Hello,

We build 2U servers with one LGA7529 processor each and need a passive heatsink for it. It has no fan of its own; the chassis fans push air through it. We expect to take 20,000 a year, at a unit cost of 45 euros or less.

The processor gives off 450 W through a lid 94 mm long along the air and 66 mm across. With air entering at 40 °C, the lid must stay at 80 °C or below. The fans deliver 23.6 l/s, ducted to the cooler, against at most 150 Pa. The contact face must be flat within 0.1 mm.

There is room for 140 mm along the air, 104 mm across it between the memory sockets, and 66 mm above the lid, counting everything that sticks out. Mass is 750 g at most. Plastics must be UL 94 V-0.

The cooler sits on our bolster plate:
- Four M5 x 0.8 studs, 69.0 mm apart along the air and 81.0 mm across, tips 13 mm above the lid. The plate's own springs load each with up to 500 N.
- One catch per stud, to stop the cooler tipping while the first stud is tightened. It takes a hook up to 2 mm thick, level with the lid's face, 7.3 mm outboard of the stud along the air and 8.4 mm across, and pulls with up to 25 N. The hook clears it by moving 2.5 mm outboard along the air.
- The processor's carrier clips to the cooler's edges. It needs round-cornered notches 4.9 mm wide, centred 3.25 mm inboard of each stud and reaching in to 47.6 mm from the centre line.

Technicians work from above with a T30 driver set to 0.9 N m. Fasteners must stay on the cooler when it is lifted off, and a worn one must be changeable by hand. Hooking and unhooking should take one finger and no more than 10 N.

Regards,
Server hardware purchasing

## Design

## What the brief fixes

The lid may rise 40 °C above the inlet at 450 W, so the whole path may have 40/450 = 0.089 °C/W. The air warms by 450/(0.0236 × 1.13 × 1007) = 16.8 °C on its way through.

The mechanical cases are 500 N at each stud, 25 N at each catch and 0.9 N m at the driver. Below, x runs along the air and y across it, from the centre of the studs. Heights count from the contact face.

## Fin pitch against 150 Pa

The fins stand across y, so the channels run along x. There are 52 rows at 1.6 mm pitch, 0.3 mm thick, over 83 mm. The 51 channels are 1.3 mm wide and 56.9 mm high, which is 38 cm² of free section and 6.3 m/s.

Wall friction is 12 × 1.9e-5 × 6.3 × 0.127/0.0013², or about 110 Pa. That leaves 40 Pa for the inlet and the pipes.

Fin area is 39 full rows × 0.0146 m² plus 13 notched rows × 0.0093 m², or about 0.7 m².

## Getting heat to the top of the fins

A 57.5 mm fin fed only at its foot is mostly idle. At about 80 W/m²K, m = √(2 × 80/(220 × 0.0003)) = 49 per metre, and its efficiency is tanh(2.8)/2.8 = 0.35. Pipes must therefore carry heat to the upper fins.

| Choice | Option | Result |
|---|---|---|
| Heat path | Fins fed from a solid base | Fins and air alone take about 0.07 °C/W; grease, base and spreading use up the rest |
| | Vapour-chamber base | Spreads heat sideways, but fins are still fed at the foot; a costly part |
| | **Heat pipes through the fins** | Feeds fins at three heights |
| Pitch | 1.3 mm | 1.0 mm channels: 190 Pa of friction, over the limit |
| | 2.0 mm | A fifth less area, poorer transfer |
| | **1.6 mm** | 110 Pa, 0.7 m² |
| Room for the nuts | Stop all fins short of them | Loses 13 rows, 0.12 m² |
| | **Notch the fins** | Keeps most of those rows |
| Hook | Moulded, 2 mm thick, 4 mm wide | 25 × 6.3/2.67 = 59 MPa, about polycarbonate's yield |
| | **1.5 mm spring wire** | 475 MPa against about 1400 |

Copper fins would weigh about 0.9 kg alone. A copper base, at about 50 cm³, would add 310 g. Both break the 750 g limit, so fins and base are aluminium.

## Eight pipes round four studs

Six 6 mm pipes, at x ±6, ±18 and ±54.4, turn up behind the fins. The memory sockets limit the depth, so the base is 97.8 mm deep and the hooks stand out 1.9 mm each side. A 12 mm bend starts 0.1 mm behind the last fin's plate; a 15 mm bend would cost two rows.

At x ±34.5 the rear nuts stand where such a bend would go. Those two pipes bend at the front instead and rise through tall slots in ten of the fins. Their lower legs lie in the base's top.

Upper legs run at 31, 45 and 53 mm. Another outboard pair, each with the same 18 mm of fin, would need 163 mm of length against the 140 allowed.

The pipes at ±18 and ±6 touch the grease directly. Those at ±54.4 lie 4 mm outside the lid and are fed through the base.

## A base full of grooves

The base is 6.5 mm thick. Each lower leg is pressed to a D, 6.7 x 4.5 mm, in a 6.8 mm groove. After soldering, base and pipes are skimmed together by 0.15 mm, which gives one flat face and leaves 0.35 mm of the 0.5 mm pipe wall.

The base stops at y = 35.5 so that the pipes can rise, and two ears carry the rear nuts. An ear is 3.7 mm thick at its root. Without its fillets it bends at 500 × 5/(13.3 × 3.7²/6) = 82 MPa, against a yield of about 200.

## Nuts and hooks in one holder

The bolster plate has springs, so the nuts need none. Each nut floats in a plastic cage. The stud lifts it 4.8 mm before the thread starts, and the cage allows 5.8. The cage's lip ends in two jaws 7.4 mm apart; a worn 8.4 mm nut is tilted and clicked out between them.

The same holder carries a wire bail on an axle. Its foot hangs 10.3 mm straight below the axle, so the catch's pull doesn't turn it. Pushing the bail inward by 18° moves the foot 10.3 × sin 18° = 3.2 mm outboard. The bail's free front arm snaps over a 0.55 mm rib, which holds it in either position. The centre fins are narrowed low down to let the bail swing.

## What 45 euros and 20,000 a year decide

One cooler has 78 fins. Placing them singly at 3 s each would take four minutes, so each fin hooks to the next inside the die and leaves the press as part of a block. The base's six lower grooves come from the extrusion and need only finishing cuts and their blind channels; the two short ones on top are milled.

| Piece | Count | Material | Process and what it asks |
|---|---|---|---|
| Base | 1 | Aluminium 6063-T6, nickel plated | Extruded, sawn, milled; lower grooves run right through |
| Fins, four outlines | 78 | Aluminium 1050-H14, nickel-plated strip | Progressive dies; one thickness, straight folds. The three front fins use the same dies, without collars |
| Heat pipes | 4 + 2 + 2 | Copper, sintered wick, water | Bought, bent and pressed; 227, 205 and 147 mm long |
| Holders, two hands | 2 + 2 | Polycarbonate V-0 | Moulded; draft, cage cored from below |
| Wires, two hands | 2 + 2 | Stainless 304, spring-hard | CNC bent; one bend radius |
| Nuts | 4 | PPS-GF40 | Moulded; unscrewing core |
| Grease | 1 | Silicone, 92 x 65 x 0.2 mm | Printed |

Nickel is there because tin-bismuth solder doesn't wet bare aluminium.

## Order of assembly

1. Hook the fin blocks together; push in the two front-bend pipes from the front.
2. Put solder paste on the base's top and in the blind channels of the lower grooves.
3. Lower the fins straight down, then slide in the six rear-bend pipes from behind.
4. Lay paste on the upper legs with a needle, through keyholes in the fins.
5. Reflow at about 170 °C on a flat plate, skim, and test each cooler's thermal resistance.
6. Fit nuts, wires and holders after the oven, which polycarbonate would not survive. Fold each holder's bearing shut over its wire and heat-stake the pegs.
7. Print the grease.

## Check against the brief

| Target | Verdict |
|---|---|
| Lid at most 80 °C | To be tested; estimate 0.06 °C/W, or 67 °C |
| At most 150 Pa at 23.6 l/s | To be tested; friction and one velocity head at the inlet (1.13 × 6.3²/2 = 22 Pa) make about 132 Pa. The pipes' drag must be worked out; if it exceeds the 18 Pa left, the fin pitch must grow |
| 140 x 104 x 66 mm | Met: 126.8 long, 101.6 over the hooks, 64.2 above the lid with grease |
| 750 g | Met: about 650 g (fins 280, base 135, pipes 182, solder and small parts about 50) |
| Flat within 0.1 mm | To be tested after the skim |
| Studs, 500 N | Positions met, 69.0 x 81.0 mm; ears 82 MPa, nut threads about 7 MPa. Creep to be tested |
| Catches, 25 N | Met: position, 7.3 and 8.4 mm from the stud; travel, 3.2 mm against 2.5; thickness, 1.5 mm against 2; holder's strength to be tested |
| Carrier notches | Position and width met: 4.9 mm wide, 3.25 mm inboard, in to 47.6 mm; the inboard flank is only 1.9 mm high, so the clip's hold is to be tested |
| T30 from above, 0.9 N m | Access met: a 12 mm shank passes. Torque to be tested; about 12 MPa in the socket's wall |
| Captive, changeable nuts | Captive: met, a 10 mm flange under a 9.2 mm lip. Changing by hand: to be tested |
| One finger, at most 10 N | To be tested; estimate 5.5 N |
| UL 94 V-0 | To be tested at the thinnest walls |
| 20,000 a year | To be confirmed: the processes suit it, but no capacity is planned yet |
| 45 euros | Not costed, so quotes and assembly time must be added up before release; served by the extruded grooves, self-hooking fins, moulded nuts and absence of clamping springs |

Weak spots still open:
- The fins end 13.7 mm short of the rear edge. The server's duct must close that lane, or air bypasses the fins. The buyer has yet to confirm this; otherwise the cooler needs a baffle there.
- The skim thins the pipe walls, so an opened pipe has to be caught by the thermal test.
- Bends of two diameters are tight for these pipes, so each lot's capacity needs testing. The watts that each pipe must carry have to be worked out first.

design.py (build123d, millimetres) builds the pieces and their assembly, and ends with product, the parts list, where each made piece names the folder of its shop programs. Its other words: bodies: what moves as one, the first standing still; joins: how the copies of a body hold; joints: a tree, each at 0 in the pose drawn; holds_by: the pair that keeps a setting, or hand, or load; stops: copies that meet at the end of a range; order: each copy with the way it comes from, and how far; show: about six seconds of the product at work; prop: only held or worked on; bends: pressed aside as the other moves; part_of: the larger machine; yearly: how many are made in a year; spec: the ratings, loads, sizes and flows of such a product; tools: tool points with their payload.

FILE: design.py
"""2U passive heat-pipe cooler for an LGA7529 server processor. The air runs along x."""
from math import cos, radians, sin, sqrt, tan

from build123d import *


WIDTH, DEPTH, HEIGHT = 126.8, 97.8, 64
STUD_X, STUD_Y = 34.5, 40.5  # LGA7529 bolster plate
STUD_HOLE, STUD_LEAD = 5.8, 0.5  # countersunk from below to find the stud
FRONT = -DEPTH / 2

# Heat pipes; heights count from the base's underside
PIPE_D, BORE = 6, 6.1  # their holes leave room for solder
PIPE_WALL, SKIM = 0.5, 0.15  # base and pipes are soldered level, then both are skimmed; 0.35 of wall stays
PIPE_BEND = 2 * PIPE_D  # the widest bend that fits between the last fin and the cooler's depth
LOW_X, MID_X, END_X = 6, 18, 54.4
LOW_Z, HIGH_Z, FRONT_PIPE_Z = 31, 53, 45
PIPE_TIP_Y, PIPE_DOME, PIPE_SEAL_D, PIPE_SEAL_H = -49.2, 0.9, 1.2, 0.2
FLAT_W, FLAT_H, FLAT_R = 6.7, 4.5, 0.8  # a lower leg is die-pressed to a D with the tube's own girth
LEG_AXIS, BLEND_L, BLEND = 1.4, 4, 0.8  # from its flat to the tube's axis; it runs out into the bend
TAIL_L, TAIL, TAIL_Y = 5, 0.55, -44.6  # it tapers to a pinched end
RISER_Y = -27.8
FRONT_PIPE_TAIL, FRONT_PIPE_TIP, FRONT_PIPE_FLAT = 30, 31.2, -17

# Base
BASE_T, KEY_CHAMFER = 6.5, 1.5
BASE_REAR, EAR_IN, EAR_OUT, EAR_ROOT = 35.5, 25.5, 44, 4  # two ears carry the rear nuts
GROOVES = [s * x for x in (LOW_X, MID_X, END_X) for s in (-1, 1)]
GROOVE_W, GROOVE_AXIS = 6.8, FLAT_H - FLAT_W / 2  # 0.05 of solder all round a leg
GROOVE_Z = GROOVE_AXIS - SKIM
CHANNEL, CHANNEL_D, CHANNEL_DEPTH = (-38, 32), 2.5, 0.8  # holds solder paste in each crown while the pipe slides in
CHANNEL_Z = GROOVE_Z + GROOVE_W / 2 + CHANNEL_DEPTH - CHANNEL_D / 2
TOP_GROOVE = (-26, 28)  # centres of the round ends of the grooves for the front heat pipes
SEAT_Z, RELIEF_Z, STAKE_Z = 5.5, 1.8, 3.6  # floors of the pockets at each stud
POCKET_R, NOTCH_R = 2.5, 1.5
# At each stud, x runs inward and y toward the middle of the base; a pocket is (from x, to x, to y)
EDGE = FRONT + STUD_Y
SEAT = (-10.2, 9.4, 8.3)
WIRE_NOTCH = (-11.6, -3.2, -3.1)
CLIP_NOTCH = (0.8, 5.7, EDGE + 1.3)  # for a clip of the LGA7529 processor carrier
RELIEF = (-7.8, 9.4, 7.4)  # underside, clears the bolster plate
PEGS, PEG_D, PEG_HOLE, STAKE_BORE = [(6.8, -4.7), (-5, 4.6)], 2, 2.1, 5.2
STAKE_POCKET = (PEGS[0][0] - STAKE_BORE / 2, PEGS[0][0] + STAKE_BORE / 2, PEGS[0][1] + STAKE_BORE / 2)

# Fins; heights count from their feet
FIN_T, FIN_PITCH, FIN_BEND, FIN_CORNER = 0.3, 1.6, 0.3, 2
FIN_H, FOLD = HEIGHT - BASE_T, FIN_BEND + FIN_T
FLANGE = FIN_PITCH + FOLD - sqrt(FOLD ** 2 - FIN_BEND ** 2)  # it butts on the next fin's fold
FIRST_FIN = FRONT + 0.8
FRONT_ROWS, SLOTTED_ROWS, MAIN_ROWS, REAR_ROWS = 10, 10, 29, 3
CENTRE_TOP, CENTRE_FOOT, WAIST = 25, 19, (20, 29)
PASTE_D, PASTE_UP = 2, 4.85  # keyhole in every fin: a needle lays solder paste on the pipe
COLLAR_H, PIERCE_D = 0.75, 4.5  # a collar, slit by the keyhole, and the hole that it is drawn from
TIE_W, TIE_CUT = 14, 0.2  # the cut that frees a fin from its strip leaves a band along each air face
TALL_SLOT_W, FOOT_TRACK_X = 7.2, 12
# Lock: a strap, folded a little below the roof, ends in a loop that lies round the next fin's tongue
TRACK_W, TRACK_SINK, TRACK_RELIEF = 4, 0.5, 0.3
STRAP_W, LOOP_W, LOOP_L = 3.2, 2, 2.65
TONGUE_W, EYE_W, EYE_L, WINDOW_W, WINDOW_L = 0.9, 1.1, 2.25, 2.2, 1.1

# Nut
NUT_D, NUT_H, NUT_DRAFT = 8.4, 16, 0.75
NUT_FLANGE_D, NUT_FLANGE_H, NUT_LEAD = 10, 1.8, 0.4
THREAD_D, THREAD_PITCH, NUT_TURNS = 5, 0.8, 6  # M5 for the stud
PILOT_D, PILOT_L, PILOT_LEAD = 5.2, 2.5, 0.5  # cone and plain bore stand the nut upright on the stud before the thread starts
TORX_OUT, TORX_IN, TORX_FLUTE, TORX_LOBE, TORX_DEPTH = 5.6, 4.05, 1.1, 0.4, 4.5  # ISO 10664 size 30
NUT_LIFT = NUT_TURNS * THREAD_PITCH  # the stud lifts the nut so far; screwed down, the nut then draws the stud further in
NUT_FLOAT = NUT_LIFT + 1  # with room for a high stud

# Anti-tilt wire and holder; x and y as at the stud, z from the seat
WIRE_D, WIRE_BEND, SWING = 1.5, 2, 18
PIVOT_X, PIVOT_Z = -7.3, 4.8
ARM_ANGLE, ARM_L, KNEE_L, ARM_Y = 40, 20.5, 13.5, 7.3
HANDLE_END_Y, KINK_X, KINK_Y = -1.8, 5, -5.2
LEG_Y, BOW_Y, BOW_Z = -3.2, -6, 0.7
HEEL_Y, FOOT_TIP_Y = -4.5, -10.3  # the foot hooks under a catch of the LGA7529 bolster plate
PLATE_T, HOLDER_H, DRAFT = 1.6, 9, 0.6
LAP = 0.1  # where two parts of the mould pass each other
PLATE_OUT, PLATE_IN, PLATE_CORNER, CHEEK_Y, POST = -9.7, 8.4, 1, 6.6, (-3, 0.8)
CAGE_R, LIP_R, LIP_Z = 5.5, 4.6, NUT_FLANGE_H + NUT_FLOAT  # the nut can follow its stud 0.4 to any side
MOUTH, JAW_END = 7.4, 3  # the lip ends in two jaws; pushed inward, a worn nut clicks out between them
SPINE_Y, CHEEK_X = -4.4, -5.1
DETENT, DETENT_H, DETENT_R = (10, 11), 0.55, 1.8  # a round rib, from and to these radii about the axle
TAB_T, TAB_H = 1.8, 12  # the front jaw rises behind the locked arm to carry the rib
AXLE_HOLE, BEARING_H = 1.7, 7.2  # the outer wall is folded warm over the axle, by a tool that stops at this height
HEAD_D, HEAD_H, PEG_SPARE = 3.6, 1, 3.5  # a peg's staked head, and the length that forms it
AXLE = (-2.1, ARM_Y - WIRE_BEND)  # ends of the axle's straight length
UNLOCKED, HALF_LOCKED, LOCKED = radians(ARM_ANGLE - SWING), radians(ARM_ANGLE - SWING / 2), radians(ARM_ANGLE)
STOP_X = PIVOT_X + (HOLDER_H - PIVOT_Z + WIRE_D / 2 / cos(UNLOCKED)) / tan(UNLOCKED)

# Under the base
GREASE = (92, 65, 0.2)  # on the lid of an LGA7529 processor
SUBSTRATE, LID = (104.5, 70.5, 1.8), (94, 66, 2.6)
CHIP_H = SUBSTRATE[2] + LID[2]
BASE_Z = CHIP_H + GREASE[2]

UP = (Align.CENTER, Align.CENTER, Align.MIN)
CORNERS = [(-1, -1), (1, -1), (1, 1), (-1, 1)]


def both(*places):
    """Each (x, z) and its mirror image."""
    return [(s * x, z) for x, z in places for s in (-1, 1)]


# A fin: its right side from foot to roof as (x, z, corner radius), and where its pipes, locks, slots and ties lie
OUTER_FIN = {"side": [(WIDTH / 2 - END_X, FOLD, 0), (WIDTH / 2 - END_X, FIN_H - FOLD, FIN_CORNER)], "tie": FIN_H / 2,
             "pipes": [(0, HIGH_Z - BASE_T)], "front pipes": [], "roof": [0], "foot": [0], "slots": []}
CENTRE_FIN = {"side": [(CENTRE_FOOT, FOLD, 0), (CENTRE_FOOT, WAIST[0], 0), (CENTRE_TOP, WAIST[1], 0), (CENTRE_TOP, FIN_H - FOLD, 0)],
              "tie": (WAIST[1] + FIN_H) / 2, "pipes": both((LOW_X, LOW_Z - BASE_T), (MID_X, HIGH_Z - BASE_T)), "front pipes": [],
              "roof": [-MID_X, MID_X], "foot": [-FOOT_TRACK_X, FOOT_TRACK_X], "slots": []}
SLOTTED_FIN = {"side": [(WIDTH / 2, FOLD, 0), (WIDTH / 2, FIN_H - FOLD, FIN_CORNER)], "tie": FIN_H / 2,
               "pipes": CENTRE_FIN["pipes"] + both((END_X, HIGH_Z - BASE_T)), "front pipes": [],
               "roof": [-END_X, *CENTRE_FIN["roof"], END_X], "foot": [-END_X, *CENTRE_FIN["foot"], END_X],
               "slots": both((STUD_X, FRONT_PIPE_Z - BASE_T))}
MAIN_FIN = {**SLOTTED_FIN, "front pipes": SLOTTED_FIN["slots"], "slots": []}


def span(x0, x1, y0, y1, radius=0, mode=Mode.ADD):
    """A rectangle in the open sketch, by its limits."""
    with Locations(((x0 + x1) / 2, (y0 + y1) / 2)):
        if radius:
            RectangleRounded(abs(x1 - x0), abs(y1 - y0), radius, mode=mode)
        else:
            Rectangle(abs(x1 - x0), abs(y1 - y0), mode=mode)


def at_stud(corner, x, y):
    return corner[0] * (STUD_X - x), corner[1] * (STUD_Y - y)


def edge_pockets(pocket, radius):
    """At every stud, a pocket that is open to the base's edge."""
    for corner in CORNERS:
        (x0, y0), (x1, y1) = at_stud(corner, pocket[0], EDGE - PIPE_D), at_stud(corner, *pocket[1:])
        span(x0, x1, y0, y1, radius)


def ball_cut(d, ends):
    """What a ball of diameter d sweeps along y."""
    with BuildPart() as cut:
        with BuildSketch():
            with Locations((0, sum(ends) / 2)):
                SlotCenterToCenter(ends[1] - ends[0], d, rotation=90)
            split(bisect_by=Plane.YZ)
        revolve(axis=Axis.Y)
    return cut.part


def make_base():
    channel, trough = ball_cut(CHANNEL_D, CHANNEL), ball_cut(GROOVE_W, TOP_GROOVE)
    with BuildPart() as base:
        with BuildSketch() as plan:
            span(-WIDTH / 2, WIDTH / 2, FRONT, BASE_REAR)
            for s in (-1, 1):
                span(s * EAR_IN, s * EAR_OUT, BASE_REAR, -FRONT)
            fillet(plan.vertices().group_by(Axis.Y)[1].sort_by(Axis.X)[1:-1], EAR_ROOT)
            chamfer(plan.vertices().group_by(Axis.Y)[0].sort_by(Axis.X)[-1], KEY_CHAMFER)  # marks pin 1
        extrude(amount=BASE_T)
        with BuildSketch(Plane.XZ):  # grooves for the six rear-bend pipes
            with Locations([(x, 0) for x in GROOVES]):
                SlotCenterToCenter(2 * GROOVE_Z, GROOVE_W, rotation=90)
        extrude(amount=DEPTH / 2, both=True, mode=Mode.SUBTRACT)
        with Locations([(x, 0, CHANNEL_Z) for x in GROOVES]):
            add(channel, mode=Mode.SUBTRACT)
        with BuildSketch(Plane.XY.offset(BASE_T)):  # grooves for the two front heat pipes
            with Locations(both((STUD_X, sum(TOP_GROOVE) / 2))):
                SlotCenterToCenter(TOP_GROOVE[1] - TOP_GROOVE[0], GROOVE_W, rotation=90)
        extrude(amount=-GROOVE_AXIS, mode=Mode.SUBTRACT)
        with Locations([(x, 0, z) for x, z in both((STUD_X, BASE_T - GROOVE_AXIS))]):
            add(trough, mode=Mode.SUBTRACT)
        with BuildSketch():
            edge_pockets(WIRE_NOTCH, NOTCH_R)
            edge_pockets(CLIP_NOTCH, NOTCH_R)
            for corner in CORNERS:
                with Locations(at_stud(corner, 0, 0)):
                    Circle(STUD_HOLE / 2)
                with Locations([at_stud(corner, *peg) for peg in PEGS]):
                    Circle(PEG_HOLE / 2)
        extrude(amount=BASE_T, mode=Mode.SUBTRACT)
        with BuildSketch(Plane.XY.offset(SEAT_Z)):
            edge_pockets(SEAT, POCKET_R)
        extrude(amount=BASE_T - SEAT_Z, mode=Mode.SUBTRACT)
        with BuildSketch():
            edge_pockets(RELIEF, POCKET_R)
        extrude(amount=RELIEF_Z, mode=Mode.SUBTRACT)
        with Locations([(*at_stud(corner, 0, 0), RELIEF_Z) for corner in CORNERS]):
            Cone(STUD_HOLE / 2 + STUD_LEAD, STUD_HOLE / 2, STUD_LEAD, align=UP, mode=Mode.SUBTRACT)
        with BuildSketch():  # room for the staked heads; the outer one is open to the edge
            edge_pockets(STAKE_POCKET, POCKET_R)
            with Locations([at_stud(corner, *PEGS[1]) for corner in CORNERS]):
                Circle(STAKE_BORE / 2)
        extrude(amount=STAKE_Z, mode=Mode.SUBTRACT)
    return base.part


def fold(x0, x1, reach):
    """A fin's edge, folded toward the next fin."""
    with BuildPart() as edge:
        with BuildSketch(Plane.YZ.offset(x0)):
            with Locations((FOLD, FOLD)):
                Circle(FOLD)
                Circle(FIN_BEND, mode=Mode.SUBTRACT)
            span(0, FOLD, 0, FOLD, mode=Mode.INTERSECT)
            span(FOLD, reach, 0, FIN_T)
        extrude(amount=x1 - x0)
    return edge.part


def collars(kind):
    """Each points the way its pipe is pushed in, so that the pipe meets the flared mouth."""
    r, reach = BORE / 2, FIN_T + COLLAR_H
    with BuildPart() as rearward:
        with BuildSketch():
            Polygon((r + FIN_T, 0), (r + FIN_T, reach), (r, reach), (r, FIN_T), align=None)
        revolve(axis=Axis.Y)
    forward = Location((0, FIN_T, 0), (0, 0, 180)) * rearward.part
    return [Pos(x, 0, z) * collar for key, collar in (("pipes", forward), ("front pipes", rearward.part)) for x, z in kind[key]]


def closed_lock():
    strap = fold(-STRAP_W / 2, STRAP_W / 2, LOOP_L)
    with BuildPart() as part:
        add(strap)
        with BuildSketch():
            span(-STRAP_W / 2, STRAP_W / 2, 0, FLANGE)
            span(-LOOP_W / 2, LOOP_W / 2, 0, LOOP_L)
            span(-WINDOW_W / 2, WINDOW_W / 2, 0, WINDOW_L, mode=Mode.SUBTRACT)
            span(-EYE_W / 2, EYE_W / 2, 0, EYE_L, mode=Mode.SUBTRACT)
            span(-TONGUE_W / 2, TONGUE_W / 2, 0, FOLD)
        extrude(amount=FOLD, mode=Mode.INTERSECT)
        with Locations((0, FIN_T / 2, FOLD)):
            Box(STRAP_W, FIN_T, TRACK_RELIEF, align=UP)
    return part.part


def flanges(kind, edge):
    """From x to x: what locks and slots leave of the foot or the roof."""
    x, _, radius = kind["side"][0 if edge == "foot" else -1]
    gaps = [(t, TRACK_W) for t in kind[edge]] + [(t, TALL_SLOT_W) for t, _ in kind["slots"] if edge == "foot"]
    ends = sorted([radius - x, x - radius] + [t + s * w / 2 for t, w in gaps for s in (-1, 1)])
    return list(zip(ends[::2], ends[1::2]))


def fin(kind, hole=None, lock=closed_lock):
    """With plain holes of that size, or else with collars."""
    side, pipes = [(x, z) for x, z, _ in kind["side"]], kind["pipes"] + kind["front pipes"]
    folded, strap = [] if hole else collars(kind), lock()
    for edge, place in (("foot", Location()), ("roof", Location((0, 0, FIN_H), (0, 180, 0)))):
        folded += [place * fold(x0, x1, FLANGE) for x0, x1 in flanges(kind, edge)]
        folded += [place * Pos(x, 0, TRACK_SINK) * strap for x in kind[edge]]
    with BuildPart() as part:
        with BuildSketch(Plane.XZ) as plate:
            Polygon(*side, *[(-x, z) for x, z in reversed(side)], align=None)
            if radius := kind["side"][-1][2]:
                fillet(plate.vertices().group_by(Axis.Y)[-1], radius)
            with Locations([(x, 0) for x in kind["foot"]] + [(x, FIN_H) for x in kind["roof"]]):
                Rectangle(TRACK_W, 2 * (FOLD + TRACK_SINK + TRACK_RELIEF), mode=Mode.SUBTRACT)
            with Locations(both((side[-1][0], kind["tie"]))):
                Rectangle(2 * TIE_CUT, TIE_W, mode=Mode.SUBTRACT)
            for x, z in kind["slots"]:
                with Locations((x, 0)):
                    SlotCenterToCenter(2 * z, TALL_SLOT_W, rotation=90, mode=Mode.SUBTRACT)
            with Locations(pipes):
                Circle(hole / 2 if hole else BORE / 2 + FIN_T, mode=Mode.SUBTRACT)
        extrude(amount=-FIN_T)
        add(folded)
        with BuildSketch(Plane.XZ):  # keyholes
            with Locations([(x, z + PASTE_UP / 2) for x, z in pipes + kind["slots"]]):
                SlotCenterToCenter(PASTE_UP, PASTE_D, rotation=90)
        extrude(amount=FIN_PITCH, both=True, mode=Mode.SUBTRACT)
    return part.part


def make_outer_face_fin():
    return fin(OUTER_FIN, BORE)


def make_centre_face_fin():
    return fin(CENTRE_FIN, BORE)


def make_outer_fin():
    return fin(OUTER_FIN)


def make_centre_fin():
    return fin(CENTRE_FIN)


def make_slotted_fin():
    return fin(SLOTTED_FIN)


def make_main_fin():
    return fin(MAIN_FIN)


def heat_pipe(tail_y, bend_y, tip_y, low, high):
    """A U with a flattened lower leg, and a domed, welded tip on its upper one."""
    way = 1 if tip_y > bend_y else -1
    root = bend_y + way * PIPE_BEND
    start, end = (0, root + way * BLEND_L, low), (0, tip_y - way * (PIPE_DOME + PIPE_SEAL_H), high)
    with BuildPart() as pipe:
        for y, size in ((tail_y, TAIL), (tail_y - way * TAIL_L, 1), (root, 1), (root - way * BLEND_L, BLEND)):
            with BuildSketch(Plane((0, y, low + way * size * LEG_AXIS), x_dir=(1, 0, 0), z_dir=(0, way, 0))) as section:
                SlotCenterToCenter(2 * size * GROOVE_AXIS, size * FLAT_W, rotation=90)
                span(-FLAT_W, FLAT_W, 0, FLAT_W, mode=Mode.INTERSECT)
                fillet(section.vertices().group_by(Axis.Y)[0], size * FLAT_R)
        loft(ruled=True)
        with BuildLine():
            FilletPolyline(start, (0, bend_y, low), (0, bend_y, high), end, radius=PIPE_BEND)
        with BuildSketch(Plane(start, z_dir=(0, way, 0))):
            Circle(PIPE_D / 2)
        sweep()
        with BuildSketch(Plane(end, x_dir=(1, 0, 0), z_dir=(0, 0, way))):
            Ellipse(PIPE_D / 2, PIPE_DOME)
            span(0, PIPE_SEAL_D / 2, 0, PIPE_DOME + PIPE_SEAL_H)
            span(0, PIPE_D, 0, PIPE_D, mode=Mode.INTERSECT)
        revolve(axis=Axis(end, (0, 1, 0)))
    return pipe.part


def rear_pipe(height):
    """As skimmed, flush with the base's underside."""
    return split(heat_pipe(TAIL_Y, -FRONT - PIPE_D / 2, PIPE_TIP_Y, LEG_AXIS - SKIM, height), Plane.XY)


def make_high_heat_pipe():
    return rear_pipe(HIGH_Z)


def make_low_heat_pipe():
    return rear_pipe(LOW_Z)


def make_front_heat_pipe():
    tube, y = heat_pipe(FRONT_PIPE_TAIL, RISER_Y, FRONT_PIPE_TIP, BASE_T - LEG_AXIS, FRONT_PIPE_Z), FRONT_PIPE_FLAT
    with BuildPart() as pipe:
        add(tube)
        with BuildSketch(Plane.YZ):  # pressed flat under the fins' feet
            Polygon((y, BASE_T), (-FRONT, BASE_T), (-FRONT, BASE_T + PIPE_D), (y - PIPE_D, BASE_T + PIPE_D), align=None)
        extrude(amount=PIPE_D, both=True, mode=Mode.SUBTRACT)
    return pipe.part


def holder_cores():
    """Openings from below: the nut's cage under its lip, and one that hollows the bearing block."""
    with BuildPart() as cores:
        with BuildSketch():
            Circle(CAGE_R)
            span(0, JAW_END + LAP, -CAGE_R, CAGE_R)
        extrude(amount=LIP_Z, taper=DRAFT)
        with BuildSketch():
            span(PLATE_OUT + PLATE_T, -CAGE_R - PLATE_T, AXLE[0] + PLATE_T, AXLE[1] - PLATE_T)
        extrude(amount=PIVOT_Z - AXLE_HOLE / 2 - PLATE_T, taper=DRAFT)
    return cores.part


def detent():
    """The front arm clicks over this rib, and rests at its foot on either side. It stands near the knee, since the arm's free end lags as the bail twists."""
    axle = (PIVOT_X, WIRE_D / 2 - ARM_Y, PIVOT_Z)
    midway = Plane(axle, x_dir=(0, -1, 0), z_dir=(cos(HALF_LOCKED), 0, sin(HALF_LOCKED)))
    with BuildPart() as tab:
        with BuildSketch(Plane.XY.offset(PLATE_T)):
            span(POST[0], JAW_END, -CHEEK_Y, TAB_T - CHEEK_Y)
        extrude(amount=TAB_H - PLATE_T, taper=DRAFT)
        with BuildSketch(midway.offset(DETENT[0])):
            with Locations((DETENT_H - DETENT_R, 0)):
                Circle(DETENT_R)
            span(-LAP, DETENT_R, -DETENT_R, DETENT_R, mode=Mode.INTERSECT)
        extrude(amount=DETENT[1] - DETENT[0])
        split(bisect_by=Plane(axle, z_dir=(sin(LOCKED), 0, -cos(LOCKED))))
    return tab.part

def holder(staked=True):
    """As moulded, the bearing is open at the top, and the pegs are longer by the plastic of their heads."""
    wall_in, wall_out, back = PIVOT_X + AXLE_HOLE / 2, PIVOT_X - AXLE_HOLE / 2, ARM_Y + WIRE_D / 2
    peg_length = SEAT_Z - STAKE_Z + (0 if staked else PEG_SPARE)
    cores, tab = holder_cores(), detent()
    with BuildPart() as part:
        with BuildSketch() as plate:
            span(PLATE_OUT, PLATE_IN, -CHEEK_Y, CHEEK_Y)
            span(POST[0], PLATE_IN, 0, back)
            fillet(plate.vertices().group_by(Axis.X)[-1], PLATE_CORNER)
            span(PLATE_OUT, PIVOT_X + WIRE_D / 2, -CHEEK_Y, AXLE[0], mode=Mode.SUBTRACT)  # the locked leg stops here
        extrude(amount=PLATE_T)
        with BuildSketch(Plane.XY.offset(PLATE_T)):
            span(PLATE_OUT, wall_in, *AXLE)  # bearing block
            Polygon((wall_in, SPINE_Y), (POST[0], -CHEEK_Y), (JAW_END, -CHEEK_Y), (JAW_END, CHEEK_Y), (CHEEK_X, CHEEK_Y), (wall_in, AXLE[1]),
                    align=None)  # the nut's cage; the wire's arms are sprung against its cheeks
            span(STOP_X, PLATE_IN - PLATE_CORNER, CAGE_R, back)  # the unlocked bail lands on this post
        extrude(amount=HOLDER_H - PLATE_T, taper=DRAFT)
        add(tab)
        add(cores, mode=Mode.SUBTRACT)
        with BuildSketch(Plane.XY.offset(LIP_Z)):  # lip and jaws
            Circle(LIP_R)
            span(0, CAGE_R, -MOUTH / 2, MOUTH / 2)
        extrude(amount=HOLDER_H - LIP_Z, mode=Mode.SUBTRACT)
        with BuildSketch(Plane.XZ):  # opening beside the front post
            span(POST[1], JAW_END + LAP, PLATE_T, LIP_Z)
        extrude(amount=ARM_Y, mode=Mode.SUBTRACT)
        with BuildSketch(Plane.XZ.offset(-AXLE[0])):
            with Locations((PIVOT_X, PIVOT_Z)):
                Circle(AXLE_HOLE / 2)
            if staked:
                span(wall_out, wall_in, PIVOT_Z, PIVOT_Z + AXLE_HOLE / 2)
                span(PLATE_OUT, wall_in + LAP, BEARING_H, HOLDER_H)
            else:
                Polygon((wall_out, PIVOT_Z), (wall_in, PIVOT_Z), (wall_in + LAP, HOLDER_H), (wall_out - LAP, HOLDER_H), align=None)
        extrude(amount=AXLE[0] - AXLE[1], mode=Mode.SUBTRACT)
        with BuildSketch():
            with Locations(PEGS):
                Circle(PEG_D / 2)
        extrude(amount=peg_length, dir=(0, 0, -1), taper=DRAFT)
        if staked:
            with Locations([(x, y, -peg_length - HEAD_H) for x, y in PEGS]):
                Cylinder(HEAD_D / 2, HEAD_H, align=UP)
    return part.part


def make_left_holder():
    return holder()


def make_right_holder():
    return mirror(holder(), Plane.YZ)


def wire_corners(hand):
    """From the foot's tip up the leg, along the axle, round the bail and down its front arm, whose free end is the detent's spring."""
    c, s = cos(radians(ARM_ANGLE)), sin(radians(ARM_ANGLE))
    x, z = PIVOT_X + ARM_L * c, PIVOT_Z + ARM_L * s
    corners = [(PIVOT_X, FOOT_TIP_Y, -SEAT_Z), (PIVOT_X, HEEL_Y, -SEAT_Z), (PIVOT_X, BOW_Y, BOW_Z), (PIVOT_X, LEG_Y, PIVOT_Z),
               (PIVOT_X, ARM_Y, PIVOT_Z), (x, ARM_Y, z), (x, HANDLE_END_Y, z), (KINK_X, KINK_Y, z),
               (PIVOT_X + KNEE_L * c, -ARM_Y, PIVOT_Z + KNEE_L * s), (PIVOT_X, -ARM_Y, PIVOT_Z)]
    return [Vector(hand * x, y, z) for x, y, z in corners]


def wire(hand):
    corners = wire_corners(hand)
    with BuildPart() as part:
        with BuildLine():
            FilletPolyline(*corners, radius=WIRE_BEND)
        with BuildSketch(Plane(corners[0], z_dir=(0, 1, 0))):
            Circle(WIRE_D / 2)
        sweep()
    return part.part


def make_left_wire():
    return wire(1)


def make_right_wire():
    return wire(-1)


def make_nut():
    flange, barrel, pilot, floor = NUT_FLANGE_D / 2, NUT_D / 2, PILOT_D / 2, NUT_H - TORX_DEPTH
    slope = tan(radians(NUT_DRAFT))
    with BuildPart() as nut:
        with BuildSketch(Plane.XZ):  # the flange's chamfer leads it over the holder's plate
            Polygon((pilot + PILOT_LEAD, 0), (flange - NUT_LEAD, 0), (flange, NUT_LEAD), (flange - slope * NUT_FLANGE_H, NUT_FLANGE_H),
                    (barrel, NUT_FLANGE_H), (barrel - slope * (NUT_H - NUT_FLANGE_H), NUT_H), (0, NUT_H), (0, floor), (THREAD_D / 2, floor),
                    (THREAD_D / 2, PILOT_L), (pilot, PILOT_L - PILOT_LEAD / 2), (pilot, PILOT_LEAD), align=None)
        revolve()
        with BuildSketch(Plane.XY.offset(NUT_H)) as socket:
            Circle(TORX_OUT / 2)
            with PolarLocations(TORX_IN / 2 + TORX_FLUTE, 6):
                Circle(TORX_FLUTE, mode=Mode.SUBTRACT)
            fillet(socket.vertices(), TORX_LOBE)
        extrude(amount=-TORX_DEPTH, mode=Mode.SUBTRACT)
    return nut.part


def make_grease():
    with BuildPart() as patch:
        Box(*GREASE, align=UP)
    return patch.part


def make_processor():
    with BuildPart() as chip:
        Box(*SUBSTRATE, align=UP)
        with Locations((0, 0, SUBSTRATE[2])):
            Box(*LID, align=UP)
    return chip.part


def row(n, x=0):
    return Location((x, FIRST_FIN + n * FIN_PITCH, BASE_Z + BASE_T))


def seat(corner):
    return Location((*at_stud(corner, 0, 0), BASE_Z + SEAT_Z), (0, 0, 180 if corner[1] > 0 else 0))


SLOTTED = range(FRONT_ROWS, FRONT_ROWS + SLOTTED_ROWS)
MAIN = range(SLOTTED.stop, SLOTTED.stop + MAIN_ROWS)
SHORT = [*range(1, FRONT_ROWS), *range(MAIN.stop, MAIN.stop + REAR_ROWS)]  # rows of three fins, parted by the notches
HIGH_PIPES = (-END_X, -MID_X, MID_X, END_X)

if __name__ == "__main__":
    outer_face, outer, centre = make_outer_face_fin(), make_outer_fin(), make_centre_fin()
    slotted, main, nut = make_slotted_fin(), make_main_fin(), make_nut()
    high, low, front = make_high_heat_pipe(), make_low_heat_pipe(), make_front_heat_pipe()
    left_holder, right_holder, left_wire, right_wire = make_left_holder(), make_right_holder(), make_left_wire(), make_right_wire()
    assembly = Compound(children=[
        Location((0, 0, BASE_Z)) * make_base(),  # Base-1
        *[row(0, x) * outer_face for x in (-END_X, END_X)],  # Outer face fin
        row(0) * make_centre_face_fin(),  # Centre face fin-1
        *[row(n, x) * outer for n in SHORT for x in (-END_X, END_X)],  # Outer fin
        *[row(n) * centre for n in SHORT],  # Centre fin
        *[row(n) * slotted for n in SLOTTED],  # Slotted fin
        *[row(n) * main for n in MAIN],  # Main fin
        *[Location((x, 0, BASE_Z)) * high for x in HIGH_PIPES],  # High heat pipe
        *[Location((x, 0, BASE_Z)) * low for x in (-LOW_X, LOW_X)],  # Low heat pipe
        *[Location((x, 0, BASE_Z)) * front for x in (-STUD_X, STUD_X)],  # Front heat pipe
        *[seat(corner) * left_holder for corner in CORNERS[::2]],  # Left holder
        *[seat(corner) * right_holder for corner in CORNERS[1::2]],  # Right holder
        *[seat(corner) * left_wire for corner in CORNERS[::2]],  # Left wire
        *[seat(corner) * right_wire for corner in CORNERS[1::2]],  # Right wire
        *[seat(corner) * nut for corner in CORNERS],  # Nut
        Location((0, 0, CHIP_H)) * make_grease(),  # Grease-1
        Location((0, 0, 0)) * make_processor(),  # Processor-1
    ])


def copies(name, count):
    return [f"{name}-{n + 1}" for n in range(count)]


HIGHS, LOWS, FRONTS = copies("High heat pipe", 4), copies("Low heat pipe", 2), copies("Front heat pipe", 2)
# Each fin with the pipes that run through it, row by row from the front
ROWS = [{"Outer face fin-1": HIGHS[:1], "Centre face fin-1": HIGHS[1:3] + LOWS, "Outer face fin-2": HIGHS[3:]}]
ROWS += [{f"Outer fin-{2 * n + 1}": HIGHS[:1], f"Centre fin-{n + 1}": HIGHS[1:3] + LOWS, f"Outer fin-{2 * n + 2}": HIGHS[3:]} for n in range(len(SHORT))]
ROWS[FRONT_ROWS:FRONT_ROWS] = ([{name: HIGHS + LOWS} for name in copies("Slotted fin", SLOTTED_ROWS)]
                               + [{name: HIGHS + LOWS + FRONTS} for name in copies("Main fin", MAIN_ROWS)])
# At each stud: its number, corner, holder, wire and nut
KITS = [(n + 1, corner, f"{hand} holder-{n // 2 + 1}", f"{hand} wire-{n // 2 + 1}", f"Nut-{n + 1}")
        for n, (corner, hand) in enumerate(zip(CORNERS, ["Left", "Right"] * 2))]
# Fins are stamped from nickel-plated strip, zipped to each other in the die's last station, and leave the press as blocks
FIN = {"material": "aluminium 1050-H14", "finish": "nickel", "set": True}
# The last row has no fin behind it, and keeps its loops
HOLDER = {"material": "PC V0", "finish": "black plastic", "set": True}  # bearing and pegs are heat-formed
WIRE = {"material": "stainless steel 304", "finish": "stainless steel", "flexible": True}  # spring-hard wire, yielding at about 1400 MPa
PIPE = {"material": "copper", "finish": "copper"}  # a sealed tube with a sintered wick and water, drawn solid
PIPE_FORM = f"wall {PIPE_WALL}, bent, one leg pressed to a D of {FLAT_W} x {FLAT_H} +-0.05"
THREAD = {"male": False, "d": THREAD_D, "pitch": THREAD_PITCH, "from": [0, 0, PILOT_L], "to": [0, 0, NUT_H - TORX_DEPTH]}  # moulded

product = {
    "name": "2U passive server CPU heatsink",
    "yearly": 20000,
    "part_of": "2U server",
    "pieces": {
        "Base": {"folder": "base", "material": "aluminium 6063-T6", "finish": "nickel"},
        "Outer face fin": {"folder": "outer_face_fin", **FIN},
        "Centre face fin": {"folder": "centre_face_fin", **FIN},
        "Outer fin": {"folder": "outer_fin", **FIN},
        "Centre fin": {"folder": "centre_fin", **FIN},
        "Slotted fin": {"folder": "slotted_fin", **FIN},
        "Main fin": {"folder": "main_fin", **FIN},
        "High heat pipe": {"bought": f"heat pipe 6 x 227, {PIPE_FORM}", "grams": 26, **PIPE},
        "Low heat pipe": {"bought": f"heat pipe 6 x 205, {PIPE_FORM}", "grams": 23, **PIPE},
        "Front heat pipe": {"bought": f"heat pipe 6 x 147, {PIPE_FORM}", "grams": 16, **PIPE},
        "Left holder": {"folder": "left_holder", **HOLDER},
        "Right holder": {"folder": "right_holder", **HOLDER},
        "Left wire": {"folder": "left_wire", **WIRE},
        "Right wire": {"folder": "right_wire", **WIRE},
        "Nut": {"folder": "nut", "material": "PPS-GF40", "finish": "black plastic", "threads": [THREAD]},
        "Grease": {"bought": "thermal grease 92 x 65 x 0.2, 6 W/mK", "material": "silicone", "finish": "grey plastic", "grams": 3},
        "Processor": {"bought": "LGA7529 processor 450 W", "material": "copper", "finish": "nickel", "grams": 200, "prop": True},
    },
    "bodies": {"sink": ["Base-1"], **{f"wire {n}": [w] for n, _, _, w, _ in KITS}, **{f"nut {n}": [nut] for n, *_, nut in KITS}},
    "joins": [  # tin-bismuth solder, all in one pass through the oven
        *[[pipe, "Base-1", "solder"] for pipe in HIGHS + LOWS + FRONTS],
        *[[name, other, "solder"] for fins in ROWS for name, pipes in fins.items() for other in ["Base-1", *pipes]],
        *[[h, "Base-1", "stake"] for _, _, h, _, _ in KITS],
        ["Grease-1", "Base-1", "glue"],  # printed on; it only clings
        ["Grease-1", "Processor-1", "rests"],  # in the server, the nuts clamp it there against the bolster plate's springs
    ],
    "joints": [
        *[{"name": f"wire {n}", "type": "hinge", "on": "sink", "moves": f"wire {n}", "at": [*at_stud(corner, PIVOT_X, 0), BASE_Z + SEAT_Z + PIVOT_Z],
           "axis": [0, -corner[0], 0], "range": [0, SWING], "holds_by": [w, h]} for n, corner, h, w, _ in KITS],
        # Loose in its cage as here; on the server's stud a nut runs as a screw, one pitch a turn
        *[{"name": f"nut {n}", "type": "turn-slide", "on": "sink", "moves": f"nut {n}", "at": [*at_stud(corner, 0, 0), BASE_Z + SEAT_Z],
           "axis": [0, 0, 1], "range": [0, NUT_FLOAT]} for n, corner, *_ in KITS],
    ],
    "stops": [
        *[{"joint": f"wire {n}", "at": at, "between": [w, h]} for n, _, h, w, _ in KITS for at in (0, SWING)],
        *[{"joint": f"nut {n}.slide", "at": at, "between": [nut, other]} for n, _, h, _, nut in KITS for at, other in ((0, "Base-1"), (NUT_FLOAT, h))],
    ],
    "bends": [[w, h] for _, _, h, w, _ in KITS],  # the detent's rib presses the front arm aside
    "order": [
        # The blocks of fins are hooked together, and the front heat pipes go in through their slots
        {"group": "fins", "steps": [*[{"put": list(fins), "from": [0, -1, 0], "travel": 5} for fins in reversed(ROWS)],
                                    {"put": FRONTS, "from": [0, -1, 0], "travel": 100}]},
        {"put": ["Base-1"]},  # solder paste is printed on its top and laid in its channels
        {"put": ["@fins"], "from": [0, 0, 1], "travel": 20},  # straight down into the paste
        {"put": HIGHS + LOWS, "from": [0, 1, 0], "travel": 100},  # then the keyholes are pasted; reflow on a flat plate, skim, thermal test
        {"put": copies("Nut", 4), "from": [0, 0, 1], "travel": 70},
        *[step for n, _, h, w, _ in KITS for step in (
            {"group": f"kit {n}", "steps": [{"put": [h]}, {"put": [w], "from": [0, 0, 1], "travel": 20}]},
            {"put": [f"@kit {n}"], "from": [0, 0, 1], "travel": 70})],
        {"put": ["Grease-1"], "from": [0, 0, -1], "travel": 10},
        {"put": ["Processor-1"], "from": [0, 0, -1], "travel": 10},  # the user clips it on with a carrier that isn't drawn
    ],
    "show": [  # unlock the wires, lower the sink onto its studs, lock the wires, tighten the nuts crosswise
        {"move": {f"wire {n}": SWING for n, *_ in KITS}, "seconds": 1},
        {"move": {f"nut {n}.slide": NUT_LIFT for n, *_ in KITS}, "seconds": 0.8},
        {"move": {f"wire {n}": 0 for n, *_ in KITS}, "seconds": 1},
        *[{"move": {f"nut {n}.{way}": to for n in pair for way, to in (("slide", 0), ("turn", -360 * NUT_TURNS))}, "seconds": 1.6}
          for pair in ((1, 3), (2, 4))],
    ],
    "spec": {
        "size": [WIDTH, None, HEIGHT], "grams": 650, "watts": 450,  # the processor's watts; the cooler draws none
        "mates": [["Base-1", "holes 69x81"], ["Nut-1", "M5"]],  # LGA7529 bolster plate
        "loads": [
            *[{"on": nut, "newtons": 500, "way": [0, 0, -1]} for *_, nut in KITS],  # the bolster plate's springs
            *[{"on": w, "newtons": 25, "way": [0, 0, -1], "at": [*at_stud(corner, PIVOT_X, EDGE), BASE_Z]}
              for _, corner, _, w, _ in KITS],  # its catches, while only one nut is tight
            *[{"joint": f"wire {n}", "newtons": 10} for n, *_ in KITS],  # a fingertip
        ],
        "air": {"in": [-1, 0, 0], "watts": 450, "rise": 16, "inlet": 40, "m_s": 3},
        # The whole fin block is gripped, and all four wires are pushed inward
        "swap": {"pull": [0, 0, 1], "grip": "Main fin-1", "release": "wire 1", "tools": True, "undo": copies("Nut", 4)},
    },
}
